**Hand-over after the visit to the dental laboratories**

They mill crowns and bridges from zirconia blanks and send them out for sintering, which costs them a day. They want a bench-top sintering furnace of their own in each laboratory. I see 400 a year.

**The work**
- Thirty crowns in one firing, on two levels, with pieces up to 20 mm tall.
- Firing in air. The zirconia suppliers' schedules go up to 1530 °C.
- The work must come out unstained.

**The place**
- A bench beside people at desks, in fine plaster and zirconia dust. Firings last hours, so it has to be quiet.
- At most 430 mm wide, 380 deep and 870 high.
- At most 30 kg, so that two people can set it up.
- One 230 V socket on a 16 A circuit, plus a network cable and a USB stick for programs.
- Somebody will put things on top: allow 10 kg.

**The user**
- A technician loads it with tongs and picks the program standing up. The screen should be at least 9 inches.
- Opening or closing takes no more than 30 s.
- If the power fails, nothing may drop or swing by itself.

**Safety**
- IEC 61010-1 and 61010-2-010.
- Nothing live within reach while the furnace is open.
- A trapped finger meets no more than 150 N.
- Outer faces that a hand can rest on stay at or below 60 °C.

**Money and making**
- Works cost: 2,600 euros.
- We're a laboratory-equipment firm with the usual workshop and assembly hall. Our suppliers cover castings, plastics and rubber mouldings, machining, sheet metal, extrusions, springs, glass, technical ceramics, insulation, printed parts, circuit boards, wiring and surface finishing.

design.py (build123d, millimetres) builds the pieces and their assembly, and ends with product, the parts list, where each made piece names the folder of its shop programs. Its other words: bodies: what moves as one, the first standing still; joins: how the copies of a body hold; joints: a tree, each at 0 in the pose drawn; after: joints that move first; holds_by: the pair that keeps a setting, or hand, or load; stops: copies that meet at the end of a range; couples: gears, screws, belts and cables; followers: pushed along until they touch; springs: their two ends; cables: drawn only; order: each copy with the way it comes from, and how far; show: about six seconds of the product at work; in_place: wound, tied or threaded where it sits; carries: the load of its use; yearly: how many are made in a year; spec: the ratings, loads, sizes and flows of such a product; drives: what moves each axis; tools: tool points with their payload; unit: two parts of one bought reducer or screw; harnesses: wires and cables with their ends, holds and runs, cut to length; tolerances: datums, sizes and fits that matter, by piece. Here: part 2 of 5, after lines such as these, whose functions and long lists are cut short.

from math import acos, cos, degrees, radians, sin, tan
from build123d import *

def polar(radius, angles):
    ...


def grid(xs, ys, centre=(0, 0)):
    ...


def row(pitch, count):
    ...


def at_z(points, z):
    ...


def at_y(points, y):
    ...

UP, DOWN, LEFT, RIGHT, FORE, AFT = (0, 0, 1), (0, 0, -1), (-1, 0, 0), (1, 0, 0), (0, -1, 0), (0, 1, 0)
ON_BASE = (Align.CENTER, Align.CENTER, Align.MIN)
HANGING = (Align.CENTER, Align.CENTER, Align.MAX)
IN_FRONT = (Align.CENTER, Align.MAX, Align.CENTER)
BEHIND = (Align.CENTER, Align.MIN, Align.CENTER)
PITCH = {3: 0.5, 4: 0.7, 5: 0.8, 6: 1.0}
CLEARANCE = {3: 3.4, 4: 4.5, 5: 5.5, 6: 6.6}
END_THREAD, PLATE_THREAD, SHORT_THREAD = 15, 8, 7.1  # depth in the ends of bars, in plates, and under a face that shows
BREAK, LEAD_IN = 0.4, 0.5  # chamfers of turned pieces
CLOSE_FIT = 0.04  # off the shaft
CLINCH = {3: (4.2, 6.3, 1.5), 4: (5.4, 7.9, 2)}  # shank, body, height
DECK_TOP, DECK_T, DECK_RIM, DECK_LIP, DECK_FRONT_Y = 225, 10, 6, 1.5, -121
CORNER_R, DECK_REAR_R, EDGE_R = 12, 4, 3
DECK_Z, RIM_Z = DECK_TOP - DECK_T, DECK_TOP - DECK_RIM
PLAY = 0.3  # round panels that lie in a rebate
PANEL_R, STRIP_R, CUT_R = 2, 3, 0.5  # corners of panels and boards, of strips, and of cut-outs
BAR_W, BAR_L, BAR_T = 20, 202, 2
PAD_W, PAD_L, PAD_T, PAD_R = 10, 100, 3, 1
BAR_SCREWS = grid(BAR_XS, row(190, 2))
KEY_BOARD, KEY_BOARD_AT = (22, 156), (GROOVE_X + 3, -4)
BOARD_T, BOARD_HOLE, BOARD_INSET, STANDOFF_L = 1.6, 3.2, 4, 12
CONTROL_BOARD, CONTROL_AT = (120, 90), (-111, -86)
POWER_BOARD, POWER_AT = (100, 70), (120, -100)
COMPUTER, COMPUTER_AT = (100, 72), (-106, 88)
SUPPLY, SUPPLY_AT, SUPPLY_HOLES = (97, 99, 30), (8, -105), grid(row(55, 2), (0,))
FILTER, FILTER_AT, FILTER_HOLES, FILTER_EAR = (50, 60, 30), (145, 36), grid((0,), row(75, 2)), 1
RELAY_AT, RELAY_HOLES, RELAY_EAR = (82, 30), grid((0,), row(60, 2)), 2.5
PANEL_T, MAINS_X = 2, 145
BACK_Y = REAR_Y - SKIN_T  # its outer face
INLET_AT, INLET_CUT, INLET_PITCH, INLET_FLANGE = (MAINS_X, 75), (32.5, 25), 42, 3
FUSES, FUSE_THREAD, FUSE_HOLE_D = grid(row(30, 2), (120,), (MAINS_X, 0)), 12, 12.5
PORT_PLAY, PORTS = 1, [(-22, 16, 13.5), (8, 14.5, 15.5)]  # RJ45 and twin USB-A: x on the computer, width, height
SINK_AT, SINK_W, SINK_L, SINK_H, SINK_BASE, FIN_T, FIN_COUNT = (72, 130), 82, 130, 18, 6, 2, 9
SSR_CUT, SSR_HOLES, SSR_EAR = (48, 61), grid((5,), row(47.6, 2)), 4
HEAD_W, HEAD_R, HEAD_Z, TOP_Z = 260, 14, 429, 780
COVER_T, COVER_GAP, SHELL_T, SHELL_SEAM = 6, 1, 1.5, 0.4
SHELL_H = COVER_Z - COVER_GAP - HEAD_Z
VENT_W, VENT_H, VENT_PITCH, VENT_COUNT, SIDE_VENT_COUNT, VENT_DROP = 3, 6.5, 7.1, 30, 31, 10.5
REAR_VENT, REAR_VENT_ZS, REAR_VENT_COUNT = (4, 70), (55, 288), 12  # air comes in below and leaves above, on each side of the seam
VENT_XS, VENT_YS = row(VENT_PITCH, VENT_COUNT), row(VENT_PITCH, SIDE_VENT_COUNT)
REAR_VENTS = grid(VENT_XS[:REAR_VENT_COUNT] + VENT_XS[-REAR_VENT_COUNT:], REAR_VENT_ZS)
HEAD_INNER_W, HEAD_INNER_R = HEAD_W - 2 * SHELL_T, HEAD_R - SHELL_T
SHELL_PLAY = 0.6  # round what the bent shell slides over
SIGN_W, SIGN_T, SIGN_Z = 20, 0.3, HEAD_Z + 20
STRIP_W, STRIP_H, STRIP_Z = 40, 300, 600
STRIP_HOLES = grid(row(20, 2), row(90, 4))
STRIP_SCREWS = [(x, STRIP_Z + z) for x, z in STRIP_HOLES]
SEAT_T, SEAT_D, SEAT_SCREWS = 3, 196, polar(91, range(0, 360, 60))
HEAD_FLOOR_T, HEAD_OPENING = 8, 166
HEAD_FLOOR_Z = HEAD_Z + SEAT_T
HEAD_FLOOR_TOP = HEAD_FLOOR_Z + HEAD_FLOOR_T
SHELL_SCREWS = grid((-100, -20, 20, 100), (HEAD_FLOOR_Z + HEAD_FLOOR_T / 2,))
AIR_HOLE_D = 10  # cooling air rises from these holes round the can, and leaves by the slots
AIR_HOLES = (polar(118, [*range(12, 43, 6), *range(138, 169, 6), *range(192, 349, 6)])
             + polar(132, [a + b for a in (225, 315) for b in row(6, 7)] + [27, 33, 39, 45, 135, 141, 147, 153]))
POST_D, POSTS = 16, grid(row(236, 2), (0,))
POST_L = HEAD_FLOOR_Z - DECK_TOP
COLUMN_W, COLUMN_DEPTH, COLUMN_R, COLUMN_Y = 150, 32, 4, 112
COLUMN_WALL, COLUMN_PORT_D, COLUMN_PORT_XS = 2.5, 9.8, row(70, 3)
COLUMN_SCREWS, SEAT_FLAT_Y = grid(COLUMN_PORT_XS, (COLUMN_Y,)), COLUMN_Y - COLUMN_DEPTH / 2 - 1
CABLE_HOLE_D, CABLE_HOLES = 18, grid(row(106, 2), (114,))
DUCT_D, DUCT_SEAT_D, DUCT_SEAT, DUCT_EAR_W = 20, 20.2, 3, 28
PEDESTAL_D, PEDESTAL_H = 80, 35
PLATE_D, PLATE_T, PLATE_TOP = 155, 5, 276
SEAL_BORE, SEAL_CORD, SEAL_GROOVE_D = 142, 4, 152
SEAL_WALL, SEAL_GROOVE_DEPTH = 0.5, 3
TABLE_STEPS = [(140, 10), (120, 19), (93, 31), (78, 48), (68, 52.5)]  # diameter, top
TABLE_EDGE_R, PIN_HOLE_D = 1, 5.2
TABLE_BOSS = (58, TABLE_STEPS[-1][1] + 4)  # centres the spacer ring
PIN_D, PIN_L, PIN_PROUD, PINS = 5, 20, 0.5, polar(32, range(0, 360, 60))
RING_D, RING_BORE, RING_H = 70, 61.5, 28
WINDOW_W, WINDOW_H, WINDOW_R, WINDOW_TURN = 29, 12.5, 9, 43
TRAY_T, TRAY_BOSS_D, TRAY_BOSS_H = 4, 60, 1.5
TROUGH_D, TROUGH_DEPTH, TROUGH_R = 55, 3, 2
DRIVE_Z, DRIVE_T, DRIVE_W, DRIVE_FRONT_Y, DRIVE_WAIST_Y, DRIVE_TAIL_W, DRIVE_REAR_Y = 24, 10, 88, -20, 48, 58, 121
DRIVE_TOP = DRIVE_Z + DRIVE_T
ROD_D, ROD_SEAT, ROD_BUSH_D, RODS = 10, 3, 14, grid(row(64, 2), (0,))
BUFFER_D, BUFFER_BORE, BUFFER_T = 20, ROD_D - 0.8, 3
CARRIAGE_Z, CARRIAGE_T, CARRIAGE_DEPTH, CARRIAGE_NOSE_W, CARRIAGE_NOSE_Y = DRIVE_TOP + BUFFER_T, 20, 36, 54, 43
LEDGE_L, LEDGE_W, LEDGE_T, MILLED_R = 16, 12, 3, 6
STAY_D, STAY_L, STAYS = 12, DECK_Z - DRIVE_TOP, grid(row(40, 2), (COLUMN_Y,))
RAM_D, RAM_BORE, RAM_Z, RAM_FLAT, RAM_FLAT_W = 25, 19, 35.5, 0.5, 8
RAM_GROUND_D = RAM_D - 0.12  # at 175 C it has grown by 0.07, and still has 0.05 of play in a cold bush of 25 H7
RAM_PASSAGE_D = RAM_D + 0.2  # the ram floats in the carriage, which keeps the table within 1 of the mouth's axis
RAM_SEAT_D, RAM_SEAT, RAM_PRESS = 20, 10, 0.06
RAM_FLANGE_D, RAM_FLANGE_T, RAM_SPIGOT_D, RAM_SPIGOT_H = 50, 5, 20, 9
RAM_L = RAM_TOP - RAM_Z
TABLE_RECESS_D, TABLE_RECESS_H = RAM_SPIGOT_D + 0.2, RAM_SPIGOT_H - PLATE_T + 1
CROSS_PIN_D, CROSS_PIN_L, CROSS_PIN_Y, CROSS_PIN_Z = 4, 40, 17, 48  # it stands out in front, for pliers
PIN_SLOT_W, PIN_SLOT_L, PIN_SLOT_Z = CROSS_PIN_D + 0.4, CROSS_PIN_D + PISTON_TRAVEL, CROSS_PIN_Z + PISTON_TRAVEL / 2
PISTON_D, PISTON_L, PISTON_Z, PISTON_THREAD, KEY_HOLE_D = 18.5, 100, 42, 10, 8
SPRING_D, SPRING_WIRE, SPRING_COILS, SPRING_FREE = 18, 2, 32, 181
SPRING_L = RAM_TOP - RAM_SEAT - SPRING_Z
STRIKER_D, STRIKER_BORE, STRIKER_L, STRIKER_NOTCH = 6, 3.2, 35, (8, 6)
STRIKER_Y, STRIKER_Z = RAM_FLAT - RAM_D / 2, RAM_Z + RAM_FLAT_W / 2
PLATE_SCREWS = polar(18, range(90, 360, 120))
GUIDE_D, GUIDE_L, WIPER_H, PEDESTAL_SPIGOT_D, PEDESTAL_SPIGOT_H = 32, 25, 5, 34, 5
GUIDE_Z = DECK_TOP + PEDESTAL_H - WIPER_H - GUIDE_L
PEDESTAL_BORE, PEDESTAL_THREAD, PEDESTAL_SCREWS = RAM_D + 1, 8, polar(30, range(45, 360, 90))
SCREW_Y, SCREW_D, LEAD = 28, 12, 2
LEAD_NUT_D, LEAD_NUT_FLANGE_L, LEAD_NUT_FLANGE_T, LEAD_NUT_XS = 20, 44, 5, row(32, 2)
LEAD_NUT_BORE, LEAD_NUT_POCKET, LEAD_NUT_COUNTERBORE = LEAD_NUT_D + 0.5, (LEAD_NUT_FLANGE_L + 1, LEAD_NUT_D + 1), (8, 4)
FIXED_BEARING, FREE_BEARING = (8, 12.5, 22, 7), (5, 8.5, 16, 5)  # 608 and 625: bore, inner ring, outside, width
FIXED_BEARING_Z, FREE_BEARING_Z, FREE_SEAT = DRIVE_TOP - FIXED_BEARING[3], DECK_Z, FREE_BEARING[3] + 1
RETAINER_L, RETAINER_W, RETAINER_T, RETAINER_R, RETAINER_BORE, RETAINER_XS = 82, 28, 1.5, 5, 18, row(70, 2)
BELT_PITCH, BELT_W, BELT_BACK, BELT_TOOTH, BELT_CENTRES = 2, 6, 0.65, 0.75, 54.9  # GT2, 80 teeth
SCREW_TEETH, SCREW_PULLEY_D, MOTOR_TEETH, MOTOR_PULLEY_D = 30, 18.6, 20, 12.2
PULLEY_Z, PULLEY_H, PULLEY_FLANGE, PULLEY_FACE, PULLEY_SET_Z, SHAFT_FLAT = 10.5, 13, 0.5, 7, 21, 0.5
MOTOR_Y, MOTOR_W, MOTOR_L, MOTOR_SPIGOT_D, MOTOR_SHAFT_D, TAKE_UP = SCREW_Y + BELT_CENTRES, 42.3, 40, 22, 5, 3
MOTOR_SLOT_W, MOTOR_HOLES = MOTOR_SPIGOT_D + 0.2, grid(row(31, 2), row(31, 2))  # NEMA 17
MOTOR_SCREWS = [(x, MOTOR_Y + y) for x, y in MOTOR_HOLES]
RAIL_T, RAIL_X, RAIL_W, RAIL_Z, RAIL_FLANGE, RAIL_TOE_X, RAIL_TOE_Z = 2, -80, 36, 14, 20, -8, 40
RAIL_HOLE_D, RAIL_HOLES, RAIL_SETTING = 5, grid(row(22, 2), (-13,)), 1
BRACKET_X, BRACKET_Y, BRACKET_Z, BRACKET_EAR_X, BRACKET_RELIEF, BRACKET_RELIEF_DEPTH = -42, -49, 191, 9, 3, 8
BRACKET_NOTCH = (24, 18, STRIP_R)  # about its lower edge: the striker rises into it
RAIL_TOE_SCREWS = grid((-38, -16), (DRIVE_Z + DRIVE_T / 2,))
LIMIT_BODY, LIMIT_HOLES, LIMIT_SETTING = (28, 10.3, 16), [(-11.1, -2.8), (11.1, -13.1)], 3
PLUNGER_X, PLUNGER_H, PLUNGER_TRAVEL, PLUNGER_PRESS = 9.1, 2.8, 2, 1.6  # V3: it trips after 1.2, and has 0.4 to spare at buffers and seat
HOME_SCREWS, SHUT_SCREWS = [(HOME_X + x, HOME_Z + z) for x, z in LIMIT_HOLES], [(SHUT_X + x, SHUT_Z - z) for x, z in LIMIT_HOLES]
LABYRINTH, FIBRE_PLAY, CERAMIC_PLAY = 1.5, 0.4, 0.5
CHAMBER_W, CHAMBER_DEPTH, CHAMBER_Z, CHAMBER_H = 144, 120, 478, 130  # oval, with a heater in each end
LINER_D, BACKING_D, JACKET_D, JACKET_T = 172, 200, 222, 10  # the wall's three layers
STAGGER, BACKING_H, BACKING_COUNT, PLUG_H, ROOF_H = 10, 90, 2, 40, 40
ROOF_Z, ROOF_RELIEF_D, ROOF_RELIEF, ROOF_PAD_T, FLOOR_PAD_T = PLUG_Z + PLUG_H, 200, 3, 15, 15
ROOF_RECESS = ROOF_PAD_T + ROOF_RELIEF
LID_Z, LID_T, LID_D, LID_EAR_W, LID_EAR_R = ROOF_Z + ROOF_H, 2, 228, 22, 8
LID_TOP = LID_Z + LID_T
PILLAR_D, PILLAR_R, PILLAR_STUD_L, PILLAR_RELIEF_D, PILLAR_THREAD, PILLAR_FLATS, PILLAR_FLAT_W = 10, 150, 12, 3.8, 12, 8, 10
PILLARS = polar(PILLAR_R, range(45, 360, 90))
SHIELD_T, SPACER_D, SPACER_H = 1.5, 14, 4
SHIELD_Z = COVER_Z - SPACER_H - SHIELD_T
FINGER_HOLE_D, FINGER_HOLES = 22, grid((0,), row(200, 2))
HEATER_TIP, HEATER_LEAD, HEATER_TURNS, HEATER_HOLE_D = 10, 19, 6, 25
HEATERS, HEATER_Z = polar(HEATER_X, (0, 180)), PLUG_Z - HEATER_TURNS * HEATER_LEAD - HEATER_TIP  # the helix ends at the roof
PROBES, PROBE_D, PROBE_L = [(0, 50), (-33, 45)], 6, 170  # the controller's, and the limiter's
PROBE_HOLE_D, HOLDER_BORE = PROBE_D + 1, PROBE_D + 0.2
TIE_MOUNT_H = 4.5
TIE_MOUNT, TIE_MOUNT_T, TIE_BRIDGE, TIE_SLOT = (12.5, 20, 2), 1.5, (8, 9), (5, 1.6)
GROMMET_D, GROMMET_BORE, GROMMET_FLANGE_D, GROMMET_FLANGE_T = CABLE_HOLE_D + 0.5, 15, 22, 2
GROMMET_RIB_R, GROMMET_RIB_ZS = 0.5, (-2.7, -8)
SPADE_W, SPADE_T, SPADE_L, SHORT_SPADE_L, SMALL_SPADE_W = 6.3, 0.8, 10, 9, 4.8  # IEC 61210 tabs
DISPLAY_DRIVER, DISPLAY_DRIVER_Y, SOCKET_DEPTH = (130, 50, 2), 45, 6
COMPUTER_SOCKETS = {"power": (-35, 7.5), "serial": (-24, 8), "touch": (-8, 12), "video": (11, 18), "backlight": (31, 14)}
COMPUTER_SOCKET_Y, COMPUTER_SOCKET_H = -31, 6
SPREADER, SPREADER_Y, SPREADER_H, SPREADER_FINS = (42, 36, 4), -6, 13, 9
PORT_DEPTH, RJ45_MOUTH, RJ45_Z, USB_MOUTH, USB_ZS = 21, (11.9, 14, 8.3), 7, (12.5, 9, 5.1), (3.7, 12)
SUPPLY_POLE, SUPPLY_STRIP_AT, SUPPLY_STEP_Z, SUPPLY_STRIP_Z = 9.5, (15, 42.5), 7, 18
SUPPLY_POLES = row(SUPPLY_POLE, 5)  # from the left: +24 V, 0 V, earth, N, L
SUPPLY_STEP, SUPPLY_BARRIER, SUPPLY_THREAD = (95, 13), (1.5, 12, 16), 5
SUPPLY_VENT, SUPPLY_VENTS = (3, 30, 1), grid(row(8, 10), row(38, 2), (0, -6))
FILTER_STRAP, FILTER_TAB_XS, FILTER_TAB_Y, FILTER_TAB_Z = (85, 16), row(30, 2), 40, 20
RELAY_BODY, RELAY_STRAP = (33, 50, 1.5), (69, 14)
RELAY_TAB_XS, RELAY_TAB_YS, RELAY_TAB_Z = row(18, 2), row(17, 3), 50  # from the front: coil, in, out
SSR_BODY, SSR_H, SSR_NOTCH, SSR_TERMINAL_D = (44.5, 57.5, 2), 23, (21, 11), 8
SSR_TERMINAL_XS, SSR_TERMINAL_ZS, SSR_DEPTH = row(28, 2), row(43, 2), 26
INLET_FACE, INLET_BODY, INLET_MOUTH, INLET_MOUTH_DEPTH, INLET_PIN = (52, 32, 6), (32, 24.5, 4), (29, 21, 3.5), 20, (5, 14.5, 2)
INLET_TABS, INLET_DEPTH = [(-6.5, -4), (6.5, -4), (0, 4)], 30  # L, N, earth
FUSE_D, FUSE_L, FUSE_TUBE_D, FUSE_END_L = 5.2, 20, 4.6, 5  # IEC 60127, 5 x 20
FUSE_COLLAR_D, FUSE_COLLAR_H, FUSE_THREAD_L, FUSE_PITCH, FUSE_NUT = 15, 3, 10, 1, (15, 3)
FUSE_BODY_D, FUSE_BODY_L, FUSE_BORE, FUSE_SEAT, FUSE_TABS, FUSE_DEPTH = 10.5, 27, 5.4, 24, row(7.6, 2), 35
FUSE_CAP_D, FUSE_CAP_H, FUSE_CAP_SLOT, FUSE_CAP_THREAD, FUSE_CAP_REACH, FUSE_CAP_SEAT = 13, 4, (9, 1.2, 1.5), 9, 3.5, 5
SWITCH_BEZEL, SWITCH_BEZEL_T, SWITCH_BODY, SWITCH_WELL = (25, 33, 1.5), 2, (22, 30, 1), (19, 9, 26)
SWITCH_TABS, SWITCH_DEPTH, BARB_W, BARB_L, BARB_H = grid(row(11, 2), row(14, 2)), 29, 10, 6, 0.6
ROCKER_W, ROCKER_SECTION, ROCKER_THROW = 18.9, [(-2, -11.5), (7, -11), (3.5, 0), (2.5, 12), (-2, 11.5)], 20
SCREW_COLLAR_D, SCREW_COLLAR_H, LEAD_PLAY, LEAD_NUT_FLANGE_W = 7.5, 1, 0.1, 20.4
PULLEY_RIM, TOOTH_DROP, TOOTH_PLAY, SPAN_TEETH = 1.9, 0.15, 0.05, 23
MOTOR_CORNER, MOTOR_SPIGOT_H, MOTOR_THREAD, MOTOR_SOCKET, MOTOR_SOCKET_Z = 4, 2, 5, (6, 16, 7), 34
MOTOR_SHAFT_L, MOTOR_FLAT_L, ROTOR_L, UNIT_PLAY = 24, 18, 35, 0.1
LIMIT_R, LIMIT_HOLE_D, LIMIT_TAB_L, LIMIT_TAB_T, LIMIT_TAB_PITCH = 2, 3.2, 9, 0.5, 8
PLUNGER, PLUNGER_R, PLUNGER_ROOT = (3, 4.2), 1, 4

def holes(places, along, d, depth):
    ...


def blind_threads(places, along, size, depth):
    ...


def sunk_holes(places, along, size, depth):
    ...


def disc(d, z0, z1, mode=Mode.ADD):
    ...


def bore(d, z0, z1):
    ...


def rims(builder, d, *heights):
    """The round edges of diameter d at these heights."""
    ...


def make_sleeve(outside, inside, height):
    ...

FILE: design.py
def make_display_bar():
    with BuildPart() as bar:
        with BuildSketch():
            RectangleRounded(BAR_W, BAR_L, STRIP_R)
        extrude(amount=BAR_T)
        holes([(0, y, 0) for _, y in BAR_SCREWS[:2]], UP, CLEARANCE[3], BAR_T)
    return bar.part


def make_display_pad():
    """Soft foam, squeezed by a third; it is small, because the glass's tape bears its push."""
    with BuildPart() as pad:
        with BuildSketch():
            RectangleRounded(PAD_W, PAD_L, PAD_R)
        extrude(amount=PAD_T)
    return pad.part


def make_key_board():
    with BuildPart() as board:
        with BuildSketch():
            RectangleRounded(*KEY_BOARD, BOARD_INSET)
        extrude(amount=BOARD_T)
    return board.part


# Electrics of the base


def make_board(width, depth):
    with BuildPart() as board:
        with BuildSketch():
            RectangleRounded(width, depth, PANEL_R)
            with GridLocations(width - 2 * BOARD_INSET, depth - 2 * BOARD_INSET, 2, 2):
                Circle(BOARD_HOLE / 2, mode=Mode.SUBTRACT)
        extrude(amount=BOARD_T)
    return board.part


def make_control_board():
    return make_board(*CONTROL_BOARD)


def make_power_board():
    return make_board(*POWER_BOARD)


def make_computer():
    """Pico-ITX board with its heat spreader, an RJ45 and a twin USB-A socket."""
    board = make_board(*COMPUTER)
    mouth = BACK_Y - COMPUTER_AT[1]
    (net_x, _, _), (usb_x, _, _) = PORTS
    with BuildPart() as computer:
        add(board)
        with Locations((0, SPREADER_Y, BOARD_T)):
            Box(*SPREADER, align=ON_BASE)
            with GridLocations((SPREADER[0] - FIN_T) / (SPREADER_FINS - 1), 0, SPREADER_FINS, 1):
                Box(FIN_T, SPREADER[1], SPREADER_H, align=ON_BASE)
        for x, w, h in PORTS:
            with Locations((x, mouth, BOARD_T)):
                Box(w, PORT_DEPTH, h, align=(Align.CENTER, Align.MAX, Align.MIN))
        with Locations((net_x, mouth, BOARD_T + RJ45_Z)):
            Box(*RJ45_MOUTH, align=IN_FRONT, mode=Mode.SUBTRACT)
        with Locations(*[(usb_x, mouth, BOARD_T + z) for z in USB_ZS]):
            Box(*USB_MOUTH, align=IN_FRONT, mode=Mode.SUBTRACT)
        for x, width in COMPUTER_SOCKETS.values():
            with Locations((x, COMPUTER_SOCKET_Y, BOARD_T)):
                Box(width, SOCKET_DEPTH, COMPUTER_SOCKET_H, align=ON_BASE)
    return computer.part


def make_power_supply():
    """The step for the terminal strip looks toward +y."""
    with BuildPart() as supply:
        Box(*SUPPLY, align=ON_BASE)
        with Locations((SUPPLY[0] / 2, SUPPLY[1] / 2, SUPPLY_STEP_Z)):
            Box(*SUPPLY_STEP, SUPPLY[2], align=(Align.MAX, Align.MAX, Align.MIN), mode=Mode.SUBTRACT)
        with Locations(*at_z(SUPPLY_VENTS, SUPPLY[2])):
            Box(*SUPPLY_VENT, align=HANGING, mode=Mode.SUBTRACT)
        holes(at_z(SUPPLY_HOLES, 0), UP, 3, SUPPLY_THREAD)
    return supply.part


def make_supply_terminal_strip():
    with BuildPart() as strip:
        with Locations((*SUPPLY_STRIP_AT, SUPPLY_STEP_Z)):
            Box(len(SUPPLY_POLES) * SUPPLY_POLE, SUPPLY_BARRIER[1], SUPPLY_STRIP_Z - SUPPLY_STEP_Z, align=ON_BASE)
            with GridLocations(SUPPLY_POLE, 0, len(SUPPLY_POLES) + 1, 1):
                Box(*SUPPLY_BARRIER, align=ON_BASE)
    return strip.part


def make_mains_filter():
    """The can is earthed through its ears."""
    width, length, height = FILTER
    with BuildPart() as can:
        Box(width, length, height, align=ON_BASE)
        fillet(can.edges().filter_by(Axis.Y).group_by(Axis.Z)[-1], 2 * FILTER_EAR)
        with BuildSketch():
            SlotOverall(*FILTER_STRAP, rotation=90)
        extrude(amount=FILTER_EAR)
        with Locations((0, 0, height / 2)):
            Box(width - 2 * FILTER_EAR, length, height - 2 * FILTER_EAR, mode=Mode.SUBTRACT)
        holes(at_z(FILTER_HOLES, 0), UP, CLEARANCE[4], FILTER_EAR)
    return can.part


def make_filter_insert():
    """Chokes and capacitors, potted in a housing that keeps both poles off the can."""
    width, length, height = FILTER
    with BuildPart() as insert:
        with Locations((0, 0, height / 2)):
            Box(width - 2 * FILTER_EAR, length, height - 2 * FILTER_EAR)
        with Locations(*at_z(grid(FILTER_TAB_XS, (0,)), FILTER_TAB_Z)):
            Box(SPADE_W, length, SPADE_T, mode=Mode.SUBTRACT)
    return insert.part


def make_filter_pole():
    with BuildPart() as pole:
        Box(SPADE_W, 2 * FILTER_TAB_Y, SPADE_T)
    return pole.part


def make_safety_relay():
    with BuildPart() as relay:
        with BuildSketch():
            RectangleRounded(*RELAY_BODY)
        extrude(amount=RELAY_TAB_Z - SPADE_L)
        with BuildSketch():
            SlotOverall(*RELAY_STRAP, rotation=90)
        extrude(amount=RELAY_EAR)
        with Locations(*at_z(grid(RELAY_TAB_XS, RELAY_TAB_YS), RELAY_TAB_Z)):
            Box(SPADE_W, SPADE_T, SPADE_L, align=HANGING)
        holes(at_z(RELAY_HOLES, 0), UP, CLEARANCE[4], RELAY_EAR)
    return relay.part


def make_solid_state_relay():
    """y = 0 is its sole; load terminals above, control terminals below."""
    with BuildPart() as relay:
        with BuildSketch(Plane.XZ):
            RectangleRounded(*SSR_BODY)
        extrude(amount=SSR_H)
        with BuildSketch(Plane.XZ.offset(SSR_EAR)):
            with GridLocations(0, SSR_BODY[1], 1, 2):
                SlotOverall(*SSR_NOTCH, rotation=90)
        extrude(amount=SSR_H, mode=Mode.SUBTRACT)
        with BuildSketch(Plane.XZ.offset(SSR_H)):
            with Locations(*grid(SSR_TERMINAL_XS, SSR_TERMINAL_ZS)):
                Circle(SSR_TERMINAL_D / 2)
        extrude(amount=SSR_DEPTH - SSR_H)
        holes([(0, 0, z) for _, z in SSR_HOLES], FORE, CLEARANCE[4], SSR_EAR)
    return relay.part


def make_mains_inlet():
    """IEC 60320 C20; y = 0 is the panel's face."""
    with BuildPart() as inlet:
        with BuildSketch(Plane.XZ):
            RectangleRounded(*INLET_FACE)
        extrude(amount=-INLET_FLANGE)
        with BuildSketch(Plane.XZ):
            RectangleRounded(*INLET_BODY)
        extrude(amount=INLET_DEPTH - SPADE_L)
        with BuildSketch(Plane.XZ.offset(-INLET_FLANGE)):
            RectangleRounded(*INLET_MOUTH)
        extrude(amount=INLET_MOUTH_DEPTH, mode=Mode.SUBTRACT)
        with Locations(*at_y(INLET_TABS, INLET_FLANGE - INLET_MOUTH_DEPTH)):
            Box(*INLET_PIN, align=BEHIND)
        with Locations(*at_y(INLET_TABS, -INLET_DEPTH)):
            Box(SPADE_W, SPADE_L, SPADE_T, align=BEHIND)
        holes(at_y(grid(row(INLET_PITCH, 2), (0,)), 0), AFT, CLEARANCE[3], INLET_FLANGE)
    return inlet.part


def make_fuse_holder():
    """z = 0 is the panel's face."""
    with BuildPart() as holder:
        disc(FUSE_COLLAR_D, 0, FUSE_COLLAR_H)
        disc(FUSE_THREAD, -FUSE_THREAD_L, 0)
        disc(FUSE_BODY_D, -FUSE_BODY_L, -FUSE_THREAD_L)
        with Locations(*[(0, y, -FUSE_DEPTH) for y in FUSE_TABS]):
            Box(SMALL_SPADE_W, SPADE_T, FUSE_DEPTH - FUSE_BODY_L, align=ON_BASE)
        bore(FUSE_BORE, -FUSE_SEAT, FUSE_COLLAR_H)
        bore(FUSE_CAP_THREAD, -FUSE_CAP_SEAT, FUSE_COLLAR_H)
    return holder.part


def make_fuse_cap():
    with BuildPart() as cap:
        disc(FUSE_CAP_THREAD, -FUSE_CAP_REACH, FUSE_COLLAR_H)
        disc(FUSE_CAP_D, FUSE_COLLAR_H, FUSE_COLLAR_H + FUSE_CAP_H)
        with Locations((0, 0, FUSE_COLLAR_H + FUSE_CAP_H)):
            Box(*FUSE_CAP_SLOT, align=HANGING, mode=Mode.SUBTRACT)
    return cap.part


def make_fuse():
    with BuildPart() as fuse:
        disc(FUSE_TUBE_D, 0, FUSE_L)
        disc(FUSE_D, 0, FUSE_END_L)
        disc(FUSE_D, FUSE_L - FUSE_END_L, FUSE_L)
    return fuse.part


def make_mains_switch():
    """y = 0 is the panel's face; two barbs snap behind the panel."""
    top = SWITCH_BODY[1] / 2
    with BuildPart() as switch:
        with BuildSketch(Plane.XZ):
            RectangleRounded(*SWITCH_BEZEL)
        extrude(amount=-SWITCH_BEZEL_T)
        with BuildSketch(Plane.XZ):
            RectangleRounded(*SWITCH_BODY)
        extrude(amount=SWITCH_DEPTH - SHORT_SPADE_L)
        with BuildSketch(Plane.YZ):
            Polygon((-PANEL_T - BARB_L, top), (-PANEL_T, top), (-PANEL_T, top + BARB_H), align=None)
            mirror(about=Plane.XZ)
        extrude(amount=BARB_W / 2, both=True)
        with Locations((0, SWITCH_BEZEL_T, 0)):
            Box(*SWITCH_WELL, align=IN_FRONT, mode=Mode.SUBTRACT)
        with Locations(*at_y(SWITCH_TABS, -SWITCH_DEPTH)):
            Box(SPADE_W, SHORT_SPADE_L, SPADE_T, align=BEHIND)
    return switch.part


def make_switch_rocker():
    with BuildPart() as rocker:
        with BuildSketch(Plane.YZ):
            Polygon(*ROCKER_SECTION, align=None)
        extrude(amount=ROCKER_W / 2, both=True)
    return rocker.part


def make_tie_mount():
    with BuildPart() as mount:
        with BuildSketch():
            RectangleRounded(*TIE_MOUNT)
        extrude(amount=TIE_MOUNT_T)
        Box(*TIE_BRIDGE, TIE_MOUNT_H, align=ON_BASE)
        with Locations((0, 0, TIE_MOUNT_T)):
            Box(TIE_BRIDGE[0], *TIE_SLOT, align=ON_BASE, mode=Mode.SUBTRACT)
    return mount.part


def make_cable_grommet():
    with BuildPart() as bush:
        disc(GROMMET_D, -DECK_T, 0)
        with Locations(*[(0, 0, z) for z in GROMMET_RIB_ZS]):
            Torus(CABLE_HOLE_D / 2, GROMMET_RIB_R)
        disc(GROMMET_FLANGE_D, 0, GROMMET_FLANGE_T)
        bore(GROMMET_BORE, -DECK_T, GROMMET_FLANGE_T)
    return bush.part


# Lift


def make_pedestal():
    """Stands still on the deck, and holds the ram's guide bush and wiper."""
    with BuildPart() as pedestal:
        disc(PEDESTAL_D, 0, PEDESTAL_H)
        disc(PEDESTAL_SPIGOT_D - CLOSE_FIT, -PEDESTAL_SPIGOT_H, 0)
        bore(PEDESTAL_BORE, -PEDESTAL_SPIGOT_H, PEDESTAL_H)
        bore(GUIDE_D, GUIDE_Z - DECK_TOP, PEDESTAL_H)  # H7
        chamfer(rims(pedestal, PEDESTAL_D, PEDESTAL_H) + rims(pedestal, GUIDE_D, PEDESTAL_H) + rims(pedestal, PEDESTAL_SPIGOT_D - CLOSE_FIT, -PEDESTAL_SPIGOT_H), LEAD_IN)
        blind_threads(at_z(PEDESTAL_SCREWS, 0), UP, 4, PEDESTAL_THREAD)
    return pedestal.part


def make_drive_plate():
    with BuildPart() as plate:
        with BuildSketch() as outline:
            with Locations((0, DRIVE_FRONT_Y)):
                Rectangle(DRIVE_W, DRIVE_WAIST_Y - DRIVE_FRONT_Y, align=(Align.CENTER, Align.MIN))
                Rectangle(DRIVE_TAIL_W, DRIVE_REAR_Y - DRIVE_FRONT_Y, align=(Align.CENTER, Align.MIN))
            fillet(outline.vertices().filter_by_position(Axis.Y, 0, DRIVE_REAR_Y), MILLED_R)
            # NEMA 17 mount, slotted to take up the belt
            with Locations((0, MOTOR_Y)):
                SlotCenterToCenter(TAKE_UP, MOTOR_SLOT_W, rotation=90, mode=Mode.SUBTRACT)
            with Locations(*MOTOR_SCREWS):
                SlotCenterToCenter(TAKE_UP, CLEARANCE[3], rotation=90, mode=Mode.SUBTRACT)
        extrude(amount=DRIVE_T)
        holes([(0, SCREW_Y, DRIVE_T)], DOWN, FIXED_BEARING[2], FIXED_BEARING[3])  # H7 seat of the 608
        holes([(0, SCREW_Y, 0)], UP, RETAINER_BORE, DRIVE_T)
        chamfer(rims(plate, FIXED_BEARING[2], DRIVE_T), BREAK)
        holes(at_z(RODS, DRIVE_T), DOWN, ROD_D, ROD_SEAT)
        holes(at_z(RODS + STAYS, 0), UP, CLEARANCE[5], DRIVE_T)
        bore(KEY_HOLE_D, 0, DRIVE_T)  # for the rod that holds the piston up while it is pinned, and for the key of its set screw
        holes(at_z(grid(RETAINER_XS, (SCREW_Y,)), 0), UP, 4, DRIVE_T)
        blind_threads([(x, DRIVE_FRONT_Y, z - DRIVE_Z) for x, z in RAIL_TOE_SCREWS], AFT, 4, PLATE_THREAD)
    return plate.part


def make_bearing_retainer():
    with BuildPart() as retainer:
        with BuildSketch():
            RectangleRounded(RETAINER_L, RETAINER_W, RETAINER_R)
        extrude(amount=RETAINER_T)
        bore(RETAINER_BORE, 0, RETAINER_T)
        holes([(x, 0, 0) for x in RETAINER_XS], UP, CLEARANCE[4], RETAINER_T)
    return retainer.part


def make_tapped_bar(d, length, size):
    """A round bar with a tapped hole in each end."""
    with BuildPart() as bar:
        disc(d, 0, length)
        chamfer(rims(bar, d, 0, length), BREAK)
        blind_threads([(0, 0, 0)], UP, size, END_THREAD)
        blind_threads([(0, 0, length)], DOWN, size, END_THREAD)
    return bar.part


def make_guide_rod():
    return make_tapped_bar(ROD_D - CLOSE_FIT, STAY_L + 2 * ROD_SEAT, 5)


def make_lift_stay():
    return make_tapped_bar(STAY_D, STAY_L, 5)


def make_buffer():
    return make_sleeve(BUFFER_D, BUFFER_BORE, BUFFER_T)


def make_carriage():
    with BuildPart() as carriage:
        with BuildSketch() as outline:
            Rectangle(DRIVE_W, CARRIAGE_DEPTH)
            Rectangle(CARRIAGE_NOSE_W, CARRIAGE_NOSE_Y, align=(Align.CENTER, Align.MIN))
            fillet(outline.vertices().filter_by_position(Axis.Y, 0, CARRIAGE_NOSE_Y), MILLED_R)
        extrude(amount=CARRIAGE_T)
        # The ledge strikes the lower limit switch
        with Locations((-DRIVE_W / 2, -CARRIAGE_DEPTH / 2, 0)):
            Box(LEDGE_L, LEDGE_W, LEDGE_T, align=(Align.MAX, Align.MIN, Align.MIN))
        fillet(carriage.edges().filter_by(Axis.Z).sort_by_distance((-DRIVE_W / 2, LEDGE_W - CARRIAGE_DEPTH / 2, 0))[0], MILLED_R)
        bore(RAM_PASSAGE_D, 0, CARRIAGE_T)
        holes(at_z(RODS, 0), UP, ROD_BUSH_D, CARRIAGE_T)
        chamfer(rims(carriage, RAM_PASSAGE_D, CARRIAGE_T) + rims(carriage, ROD_BUSH_D, CARRIAGE_T), BREAK)
        Box(STRIKER_NOTCH[0], CARRIAGE_DEPTH, STRIKER_NOTCH[1], align=(Align.CENTER, Align.MAX, Align.MIN), mode=Mode.SUBTRACT)
        holes([(0, SCREW_Y, 0)], UP, LEAD_NUT_BORE, CARRIAGE_T)
        with BuildSketch():
            with Locations((0, SCREW_Y)):
                SlotOverall(*LEAD_NUT_POCKET)
        extrude(amount=LEAD_NUT_FLANGE_T, mode=Mode.SUBTRACT)
        holes(at_z(grid(LEAD_NUT_XS, (SCREW_Y,)), 0), UP, CLEARANCE[4], CARRIAGE_T)
        holes(at_z(grid(LEAD_NUT_XS, (SCREW_Y,)), CARRIAGE_T), DOWN, *LEAD_NUT_COUNTERBORE)
        holes([(0, -CARRIAGE_DEPTH / 2, CROSS_PIN_Z - CARRIAGE_Z)], AFT, CROSS_PIN_D, CARRIAGE_DEPTH / 2 + SCREW_Y)
    return carriage.part


def make_ram():
    """A tube; z = 0 is its foot. The slots of the cross pin stay below bush and wiper over the whole stroke."""
    with BuildPart() as ram:
        disc(RAM_GROUND_D, 0, RAM_L)
        bore(RAM_BORE, 0, RAM_L)
        bore(RAM_SEAT_D, RAM_L - RAM_SEAT - LEAD_IN, RAM_L)
        chamfer(rims(ram, RAM_GROUND_D, 0, RAM_L) + rims(ram, RAM_SEAT_D, RAM_L), LEAD_IN)
        with Locations((0, STRIKER_Y, STRIKER_Z - RAM_Z)):
            Box(RAM_D, RAM_D, RAM_FLAT_W, align=IN_FRONT, mode=Mode.SUBTRACT)
        holes([(0, 0, STRIKER_Z - RAM_Z)], FORE, 3, RAM_D)
        with BuildSketch(Plane.XZ):
            with Locations((0, PIN_SLOT_Z - RAM_Z)):
                SlotOverall(PIN_SLOT_L, PIN_SLOT_W, rotation=90)
        extrude(amount=RAM_D, both=True, mode=Mode.SUBTRACT)
    return ram.part


def make_ram_head():
    """Pressed into the ram, it seats the spring and carries the lift plate; z = 0 is the underside of its flange."""
    top = RAM_FLANGE_T + RAM_SPIGOT_H
    with BuildPart() as head:
        disc(RAM_SEAT_D + RAM_PRESS, -RAM_SEAT, 0)
        disc(RAM_FLANGE_D, 0, RAM_FLANGE_T)
        disc(RAM_SPIGOT_D - CLOSE_FIT, RAM_FLANGE_T, top)
        chamfer(rims(head, RAM_SEAT_D + RAM_PRESS, -RAM_SEAT) + rims(head, RAM_SPIGOT_D - CLOSE_FIT, top), LEAD_IN)
        holes(at_z(PLATE_SCREWS, 0), UP, 4, RAM_FLANGE_T)
    return head.part


def make_piston():
    """Pinned to the carriage through the ram's slots, it stands free in the ram's bore and carries the spring."""
    with BuildPart() as piston:
        disc(PISTON_D, 0, PISTON_L)
        chamfer(rims(piston, PISTON_D, 0, PISTON_L), LEAD_IN)
        blind_threads([(0, 0, 0)], UP, 4, PISTON_THREAD)
        holes([(0, -PISTON_D / 2, CROSS_PIN_Z - PISTON_Z)], AFT, CROSS_PIN_D, PISTON_D)
    return piston.part

def make_closing_spring():
    """72 N as fitted, 74 N with the furnace shut, 101 N at the end of the slots."""
    return make_sleeve(SPRING_D, SPRING_D - 2 * SPRING_WIRE, SPRING_L)


def make_lift_plate():
    with BuildPart() as plate:
        disc(PLATE_D, 0, PLATE_T)
        chamfer(rims(plate, PLATE_D, 0, PLATE_T), BREAK)
        with BuildSketch(Plane.XY.offset(PLATE_T)):
            Circle(SEAL_GROOVE_D / 2)
            Circle(SEAL_BORE / 2, mode=Mode.SUBTRACT)
        extrude(amount=-SEAL_GROOVE_DEPTH, mode=Mode.SUBTRACT)
        bore(RAM_SPIGOT_D, 0, PLATE_T)
        sunk_holes(at_z(PLATE_SCREWS, PLATE_T), DOWN, 4, PLATE_T)
    return plate.part


def make_plate_seal():
    """A draught seal, stretched 5% into its groove. It is hollow: 20 to 40 N squeeze it by a quarter, and the closing spring has 42 N to spare over load, wiper and switches."""
    with BuildPart() as seal:
        Torus((SEAL_BORE + SEAL_CORD) / 2, SEAL_CORD / 2)
        Torus((SEAL_BORE + SEAL_CORD) / 2, SEAL_CORD / 2 - SEAL_WALL, mode=Mode.SUBTRACT)
    return seal.part


def make_lead_screw():
    """Tr12x2 with turned ends; z = 0 is the shoulder on the fixed bearing."""
    top = FREE_BEARING_Z - DRIVE_TOP
    with BuildPart() as screw:
        disc(SCREW_D, 0, top - SCREW_COLLAR_H)
        disc(SCREW_COLLAR_D, top - SCREW_COLLAR_H, top)
        disc(FREE_BEARING[0], top, top + FREE_SEAT)
        disc(FIXED_BEARING[0], PULLEY_Z - DRIVE_TOP, 0)
        with Locations((FIXED_BEARING[0] / 2 - SHAFT_FLAT, 0, PULLEY_Z - DRIVE_TOP)):
            Box(SCREW_D, SCREW_D, PULLEY_H, align=(Align.MIN, Align.CENTER, Align.MIN), mode=Mode.SUBTRACT)
    return screw.part


def make_lead_nut():
    with BuildPart() as nut:
        with BuildSketch():
            SlotOverall(LEAD_NUT_FLANGE_L, LEAD_NUT_FLANGE_W)
        extrude(amount=LEAD_NUT_FLANGE_T)
        disc(LEAD_NUT_D, 0, CARRIAGE_T)
        bore(SCREW_D + LEAD_PLAY, 0, CARRIAGE_T)
        holes([(x, 0, 0) for x in LEAD_NUT_XS], UP, 4, LEAD_NUT_FLANGE_T)
    return nut.part


def make_pulley(teeth, d, shaft_d, nose=0):
    """GT2, with a flange below and a hub above; the nose bears on a bearing's inner ring."""
    with BuildPart() as pulley:
        with BuildSketch(Plane.XY.offset(PULLEY_FLANGE)):
            Circle(d / 2)
            with PolarLocations(d / 2 - TOOTH_DROP, teeth):
                Circle(BELT_TOOTH - TOOTH_DROP, mode=Mode.SUBTRACT)
        extrude(amount=PULLEY_FACE)
        disc(d + 2 * PULLEY_RIM, 0, PULLEY_FLANGE)
        disc(d + 2 * PULLEY_RIM, PULLEY_FLANGE + PULLEY_FACE, PULLEY_H)
        if nose:
            disc(SCREW_D, PULLEY_H, PULLEY_H + nose)
        bore(shaft_d, 0, PULLEY_H + nose)
        holes([(0, 0, PULLEY_SET_Z - PULLEY_Z)], RIGHT, 3, d)
    return pulley.part


def make_belt():
    """Round the screw's pulley at the origin and the motor's behind it; teeth on the free spans only."""
    big, small = SCREW_PULLEY_D / 2, MOTOR_PULLEY_D / 2
    lean = 90 - degrees(acos((big - small) / BELT_CENTRES))
    with BuildPart() as belt:
        with BuildSketch():
            for back, mode in ((BELT_BACK, Mode.ADD), (0, Mode.SUBTRACT)):
                (x0, y0), (x1, y1) = polar(big + back, (lean,)) + polar(small + back, (lean,))
                with BuildLine():
                    ThreePointArc((-x0, y0), (0, -big - back), (x0, y0))
                    span = Line((x0, y0), (x1, BELT_CENTRES + y1))
                    ThreePointArc((x1, BELT_CENTRES + y1), (0, BELT_CENTRES + small + back), (-x1, BELT_CENTRES + y1))
                    Line((-x1, BELT_CENTRES + y1), (-x0, y0))
                make_face(mode=mode)
            teeth = [span @ (0.5 + s / span.length) for s in row(BELT_PITCH, SPAN_TEETH)]
            with Locations(*[(way * (p.X - TOOTH_DROP), p.Y) for p in teeth for way in (1, -1)]):
                Circle(BELT_TOOTH - TOOTH_DROP - TOOTH_PLAY)
        extrude(amount=BELT_W)
    return belt.part


def make_lift_motor():
    """NEMA 17; z = 0 is its face, the shaft points down."""
    with BuildPart() as motor:
        Box(MOTOR_W, MOTOR_W, MOTOR_L, align=ON_BASE)
        chamfer(motor.edges().filter_by(Axis.Z), MOTOR_CORNER)
        disc(MOTOR_SPIGOT_D, -MOTOR_SPIGOT_H, 0)
        with Locations((-MOTOR_W / 2, 0, MOTOR_SOCKET_Z)):
            Box(*MOTOR_SOCKET, align=(Align.MAX, Align.CENTER, Align.CENTER))
        bore(MOTOR_SHAFT_D + UNIT_PLAY, -MOTOR_SPIGOT_H, ROTOR_L)
        holes(at_z(MOTOR_HOLES, 0), UP, 3, MOTOR_THREAD)
    return motor.part


def make_motor_shaft():
    with BuildPart() as shaft:
        disc(MOTOR_SHAFT_D, -MOTOR_SHAFT_L, ROTOR_L)
        with Locations((MOTOR_SHAFT_D / 2 - SHAFT_FLAT, 0, -MOTOR_SHAFT_L)):
            Box(MOTOR_SHAFT_D, MOTOR_SHAFT_D, MOTOR_FLAT_L, align=(Align.MIN, Align.CENTER, Align.MIN), mode=Mode.SUBTRACT)
    return shaft.part


def make_hanger(x, bottom):
    """A strip that hangs from the deck by its flange; y = 0 is its rear face."""
    with BuildPart() as hanger:
        with BuildSketch(Plane.YZ.offset(x)) as section:
            Polygon((0, bottom), (0, DECK_Z), (-RAIL_FLANGE, DECK_Z), (-RAIL_FLANGE, DECK_Z - RAIL_T), (-RAIL_T, DECK_Z - RAIL_T), (-RAIL_T, bottom), align=None)
            fillet(section.vertices().sort_by_distance((0, DECK_Z, 0))[0], 2 * RAIL_T)
            fillet(section.vertices().sort_by_distance((-RAIL_T, DECK_Z - RAIL_T, 0))[0], RAIL_T)
        extrude(amount=RAIL_W / 2, both=True)
        holes([(x + across, y, DECK_Z) for across, y in RAIL_HOLES], DOWN, RAIL_HOLE_D, RAIL_T)
    return hanger.part


def make_switch_rail():
    """Carries the lower limit switch and the leads of the upper ones; its toe is screwed to the drive plate."""
    hanger, left = make_hanger(RAIL_X, RAIL_Z), RAIL_X - RAIL_W / 2
    with BuildPart() as rail:
        add(hanger)
        with Locations((left, 0, RAIL_Z)):
            Box(RAIL_TOE_X - left, RAIL_T, RAIL_TOE_Z - RAIL_Z, align=(Align.MIN, Align.MAX, Align.MIN))
        with BuildSketch(Plane.XZ):
            with Locations(*HOME_SCREWS):
                SlotCenterToCenter(LIMIT_SETTING, CLEARANCE[3], rotation=90)
            with Locations(*RAIL_TOE_SCREWS):
                SlotCenterToCenter(RAIL_SETTING, CLEARANCE[4], rotation=90)
        extrude(amount=RAIL_T, mode=Mode.SUBTRACT)
    return rail.part


def make_switch_bracket():
    """Holds interlock switch and upper limit switch side by side over the ram's striker, so that both read the plate itself."""
    hanger, right = make_hanger(BRACKET_X, BRACKET_Z), BRACKET_X + RAIL_W / 2
    with BuildPart() as bracket:
        add(hanger)
        with BuildSketch(Plane.XZ):
            with Locations((right, BRACKET_Z)):
                Rectangle(BRACKET_EAR_X - right, DECK_Z - PLAY - BRACKET_Z, align=Align.MIN)
            with Locations((right + BRACKET_RELIEF / 2, DECK_Z)):
                SlotOverall(2 * BRACKET_RELIEF_DEPTH, BRACKET_RELIEF, rotation=90, mode=Mode.SUBTRACT)
            with Locations((0, BRACKET_Z)):
                RectangleRounded(*BRACKET_NOTCH, mode=Mode.SUBTRACT)
            with Locations(*SHUT_SCREWS):
                SlotCenterToCenter(LIMIT_SETTING, CLEARANCE[3], rotation=90, mode=Mode.SUBTRACT)
        extrude(amount=RAIL_T)
    return bracket.part


def make_plunger_switch(travel):
    """Closed only while it is pressed. z = 0 is the face that the plunger stands out of; its tabs point to -x."""
    with BuildPart() as switch:
        Box(*LIMIT_BODY, align=HANGING)
        fillet(switch.edges().filter_by(Axis.Y), LIMIT_R)
        with Locations(*[(-LIMIT_BODY[0] / 2, 0, z - LIMIT_BODY[2] / 2) for z in row(LIMIT_TAB_PITCH, 2)]):
            Box(LIMIT_TAB_L, SMALL_SPADE_W, LIMIT_TAB_T, align=(Align.MAX, Align.CENTER, Align.CENTER))
        with Locations((PLUNGER_X, 0, 0)):
            Box(PLUNGER[0] + UNIT_PLAY, PLUNGER[1] + UNIT_PLAY, PLUNGER_ROOT + travel, align=HANGING, mode=Mode.SUBTRACT)
        holes(at_y(LIMIT_HOLES, -LIMIT_BODY[1] / 2), AFT, LIMIT_HOLE_D, LIMIT_BODY[1])
    return switch.part


def make_plunger(height):
    with BuildPart() as plunger:
        with Locations((PLUNGER_X, 0, height)):
            Box(*PLUNGER, PLUNGER_ROOT + height, align=HANGING)
        fillet(plunger.edges().filter_by(Axis.Y).group_by(Axis.Z)[-1], PLUNGER_R)
    return plunger.part


# Firing stack


def make_insulation_table():
    top = TABLE_STEPS[-1][1]
    with BuildPart() as table:
        for d, height in (*TABLE_STEPS, TABLE_BOSS):
            disc(d, 0, height)
        fillet([edge for d, height in (*TABLE_STEPS[:-1], TABLE_BOSS) for edge in rims(table, d, height)], TABLE_EDGE_R)
        bore(TABLE_RECESS_D, 0, TABLE_RECESS_H)  # centres it on the ram's head
        holes(at_z(PINS, top), DOWN, PIN_HOLE_D, PIN_L - PIN_PROUD)
    return table.part


def make_support_pin():
    with BuildPart() as pin:
        disc(PIN_D, 0, PIN_L)
    return pin.part


def make_spacer_ring():
    with BuildPart() as ring:
        disc(RING_D, 0, RING_H)
        bore(RING_BORE, 0, RING_H)
        with BuildSketch(Plane.XZ, Plane.YZ):
            with Locations((0, RING_H)):
                RectangleRounded(WINDOW_W, 2 * WINDOW_H, WINDOW_R)
        extrude(amount=RING_D, both=True, mode=Mode.SUBTRACT)
    return ring.part


def make_sintering_tray():
    """Reversible: the flat face is up, the trough for beads is down."""
    with BuildPart() as tray:
        disc(RING_D, 0, TRAY_T)
        disc(TRAY_BOSS_D, -TRAY_BOSS_H, TRAY_T + TRAY_BOSS_H)
        bore(TROUGH_D, -TRAY_BOSS_H, TROUGH_DEPTH - TRAY_BOSS_H)
        fillet(rims(tray, TROUGH_D, TROUGH_DEPTH - TRAY_BOSS_H), TROUGH_R)
        chamfer(rims(tray, RING_D, 0, TRAY_T) + rims(tray, TRAY_BOSS_D, -TRAY_BOSS_H, TRAY_T + TRAY_BOSS_H), BREAK)
    return tray.part


# Posts, column and head


def make_post():
    return make_tapped_bar(POST_D, POST_L, 6)


def make_column():
    """An extrusion with three screw ports; its web parts the heater leads from the sensor leads."""
    with BuildPart() as column:
        with BuildSketch():
            RectangleRounded(COLUMN_W, COLUMN_DEPTH, COLUMN_R)
            RectangleRounded(COLUMN_W - 2 * COLUMN_WALL, COLUMN_DEPTH - 2 * COLUMN_WALL, COLUMN_R - COLUMN_WALL, mode=Mode.SUBTRACT)
            Rectangle(COLUMN_WALL, COLUMN_DEPTH - COLUMN_WALL)
            with Locations(*grid(COLUMN_PORT_XS, (0,))):
                Circle(COLUMN_PORT_D / 2)
        extrude(amount=POST_L)
        holes([(x, 0, 0) for x in COLUMN_PORT_XS], UP, 5 - PITCH[5], POST_L)
        holes([(x, 0, 0) for x in COLUMN_PORT_XS], UP, 5, END_THREAD)
        holes([(x, 0, POST_L) for x in COLUMN_PORT_XS], DOWN, 5, END_THREAD)
    return column.part


def make_head_floor():
    """Its rear edge lies on the shell, which is screwed to it there."""
    with BuildPart() as floor:
        with BuildSketch():
            with Locations((0, SHELL_PLAY / 2)):
                RectangleRounded(HEAD_INNER_W - 2 * SHELL_PLAY, HEAD_INNER_W - SHELL_PLAY, HEAD_INNER_R)
            Circle(HEAD_OPENING / 2, mode=Mode.SUBTRACT)
            with Locations(*AIR_HOLES):
                Circle(AIR_HOLE_D / 2, mode=Mode.SUBTRACT)
        extrude(amount=HEAD_FLOOR_T)
        holes(at_z(POSTS, 0), UP, CLEARANCE[6], HEAD_FLOOR_T)
        sunk_holes(at_z(COLUMN_SCREWS, HEAD_FLOOR_T), DOWN, 5, HEAD_FLOOR_T)
        holes(at_z(CABLE_HOLES, 0), UP, CABLE_HOLE_D, HEAD_FLOOR_T)
        holes(at_z(SEAT_SCREWS, 0), UP, 3, HEAD_FLOOR_T)
        holes(at_z(CABLE_HOLES, HEAD_FLOOR_T), DOWN, DUCT_SEAT_D, DUCT_SEAT)
        sunk_holes(at_z(PILLARS, 0), UP, 5, HEAD_FLOOR_T)
        blind_threads([(x, HEAD_INNER_W / 2, z - HEAD_FLOOR_Z) for x, z in SHELL_SCREWS], FORE, 4, PLATE_THREAD)
    return floor.part


def make_seat_ring():
    """The lift plate shuts against it, and it carries the mouth ring's lip."""
    with BuildPart() as ring:
        disc(SEAT_D, 0, SEAT_T)
        bore(TABLE_STEPS[0][0] + 2 * LABYRINTH, 0, SEAT_T)
        split(bisect_by=Plane.XZ.offset(-SEAT_FLAT_Y))  # a flat clears the column
        sunk_holes(at_z(SEAT_SCREWS, 0), UP, 3, SEAT_T)
    return ring.part


def make_head_shell():
    """One sheet, wrapped round, with its seam at the back."""
    with BuildPart() as shell:
        with BuildSketch():
            RectangleRounded(HEAD_W, HEAD_W, HEAD_R)
            RectangleRounded(HEAD_INNER_W, HEAD_INNER_W, HEAD_INNER_R, mode=Mode.SUBTRACT)
            Rectangle(SHELL_SEAM, HEAD_W, align=(Align.CENTER, Align.MIN), mode=Mode.SUBTRACT)
        extrude(amount=SHELL_H)
        for plane, vents in ((Plane.XZ, VENT_XS), (Plane.YZ, VENT_YS)):
            with BuildSketch(plane.offset(-HEAD_W)):
                with Locations(*grid(vents, (SHELL_H - VENT_DROP,))):
                    Rectangle(VENT_W, VENT_H)
            extrude(amount=2 * HEAD_W, mode=Mode.SUBTRACT)
        with BuildSketch(Plane.XZ):
            with Locations(*REAR_VENTS):
                Rectangle(*REAR_VENT)
        extrude(amount=-HEAD_W, mode=Mode.SUBTRACT)
        holes([(x, HEAD_W / 2, z - HEAD_Z) for x, z in STRIP_SCREWS], FORE, CLEARANCE[3], SHELL_T)
        holes([(x, HEAD_W / 2, z - HEAD_Z) for x, z in SHELL_SCREWS], FORE, CLEARANCE[4], SHELL_T)
    return shell.part


def make_seam_strip():
    with BuildPart() as strip:
        with BuildSketch(Plane.XZ):
            RectangleRounded(STRIP_W, STRIP_H, STRIP_R)
        extrude(amount=SHELL_T)
        holes(at_y(STRIP_HOLES, 0), FORE, CLINCH[3][0], SHELL_T)
    return strip.part


def make_heat_shield():
    """Keeps the heaters' glow off the top cover, and centres the top of the shell; it lifts out by two finger holes."""
    with BuildPart() as shield:
        with BuildSketch():
            RectangleRounded(HEAD_INNER_W - 2 * SHELL_PLAY, HEAD_INNER_W - 2 * SHELL_PLAY, HEAD_INNER_R)
        extrude(amount=SHIELD_T)
        holes(at_z(PILLARS, 0), UP, CLEARANCE[5], SHIELD_T)
        holes(at_z(FINGER_HOLES, 0), UP, FINGER_HOLE_D, SHIELD_T)
    return shield.part


def make_heat_sign():
    """A self-adhesive foil with the symbol for a hot surface."""
    with BuildPart() as sign:
        with BuildSketch():
            RectangleRounded(SIGN_W, SIGN_W, PANEL_R)
        extrude(amount=SIGN_T)
    return sign.part


def make_cover_spacer():
    return make_sleeve(SPACER_D, CLEARANCE[5], SPACER_H)


def make_top_cover():
    with BuildPart() as cover:
        with BuildSketch():
            RectangleRounded(HEAD_W, HEAD_W, HEAD_R)
        extrude(amount=COVER_T)
        fillet(cover.edges().group_by(Axis.Z)[-1], EDGE_R)
        sunk_holes(at_z(PILLARS, COVER_T), DOWN, 5, COVER_T)
    return cover.part


def make_can_pillar():
    return make_tapped_bar(PILLAR_D, LID_Z - HEAD_FLOOR_TOP, 5)


def make_cover_pillar():
    """Its M5 stud draws the lid down on a can pillar; two flats take an 8 mm spanner."""
    length = SHIELD_Z - LID_TOP
    with BuildPart() as pillar:
        disc(PILLAR_D, 0, length)
        disc(PILLAR_RELIEF_D, -LID_T, 0)
        disc(5, -PILLAR_STUD_L, -LID_T)
        chamfer(rims(pillar, PILLAR_D, 0, length) + rims(pillar, 5, -PILLAR_STUD_L), LEAD_IN)
        with Locations((0, -PILLAR_D / 2, length / 2), (0, PILLAR_D / 2, length / 2)):
            Box(PILLAR_D, PILLAR_D - PILLAR_FLATS, PILLAR_FLAT_W, mode=Mode.SUBTRACT)
        blind_threads([(0, 0, length)], DOWN, 5, PILLAR_THREAD)
    return pillar.part


# Hot zone


def make_mouth_ring():
    """Its steps and the table's make a labyrinth."""
    height = CHAMBER_Z - HEAD_FLOOR_Z
    with BuildPart() as ring:
        disc(HEAD_OPENING - FIBRE_PLAY, 0, height)
        disc(JACKET_D, HEAD_FLOOR_T + FLOOR_PAD_T, height - STAGGER)
        disc(LINER_D - FIBRE_PLAY, height - STAGGER, height)
        for d, top in TABLE_STEPS[:-1]:
            bore(d + 2 * LABYRINTH, 0, top + LABYRINTH - SEAT_T)
    return ring.part


def make_floor_pad():
    """A microporous board between mouth ring and head floor, which lies over the loading hand."""
    return make_sleeve(JACKET_D, HEAD_OPENING, FLOOR_PAD_T)


def make_chamber_liner():
    with BuildPart() as liner:
        with BuildSketch():
            Circle((LINER_D - FIBRE_PLAY) / 2)
            SlotOverall(CHAMBER_W, CHAMBER_DEPTH, mode=Mode.SUBTRACT)
        extrude(amount=CHAMBER_H + STAGGER)
    return liner.part


def make_backing_ring():
    return make_sleeve(BACKING_D, LINER_D, BACKING_H)


def make_insulating_jacket():
    """A microporous panel, curled into the can; its inner face stays under 1100 C."""
    outside = JACKET_D + FIBRE_PLAY / 2
    return make_sleeve(outside, outside - 2 * JACKET_T, BACKING_COUNT * BACKING_H)


def make_roof_plug():
    with BuildPart() as plug:
        with BuildSketch():
            SlotOverall(CHAMBER_W - FIBRE_PLAY, CHAMBER_DEPTH - FIBRE_PLAY)
        extrude(amount=STAGGER)
        disc(LINER_D - FIBRE_PLAY, STAGGER, PLUG_H)
        holes(at_z(HEATERS, 0), UP, HEATER_HOLE_D, PLUG_H)
        holes(at_z(PROBES, 0), UP, PROBE_HOLE_D, PLUG_H)
    return plug.part


def make_roof_backing():
    with BuildPart() as roof:
        disc(JACKET_D, 0, ROOF_H)
        bore(ROOF_RELIEF_D, ROOF_H - ROOF_RECESS, ROOF_H)  # the lid bears on the rim, and its screws end in the air over the pad
        holes(at_z(HEATERS, 0), UP, HEATER_HOLE_D, ROOF_H)
        holes(at_z(PROBES, 0), UP, PROBE_HOLE_D, ROOF_H)
    return roof.part
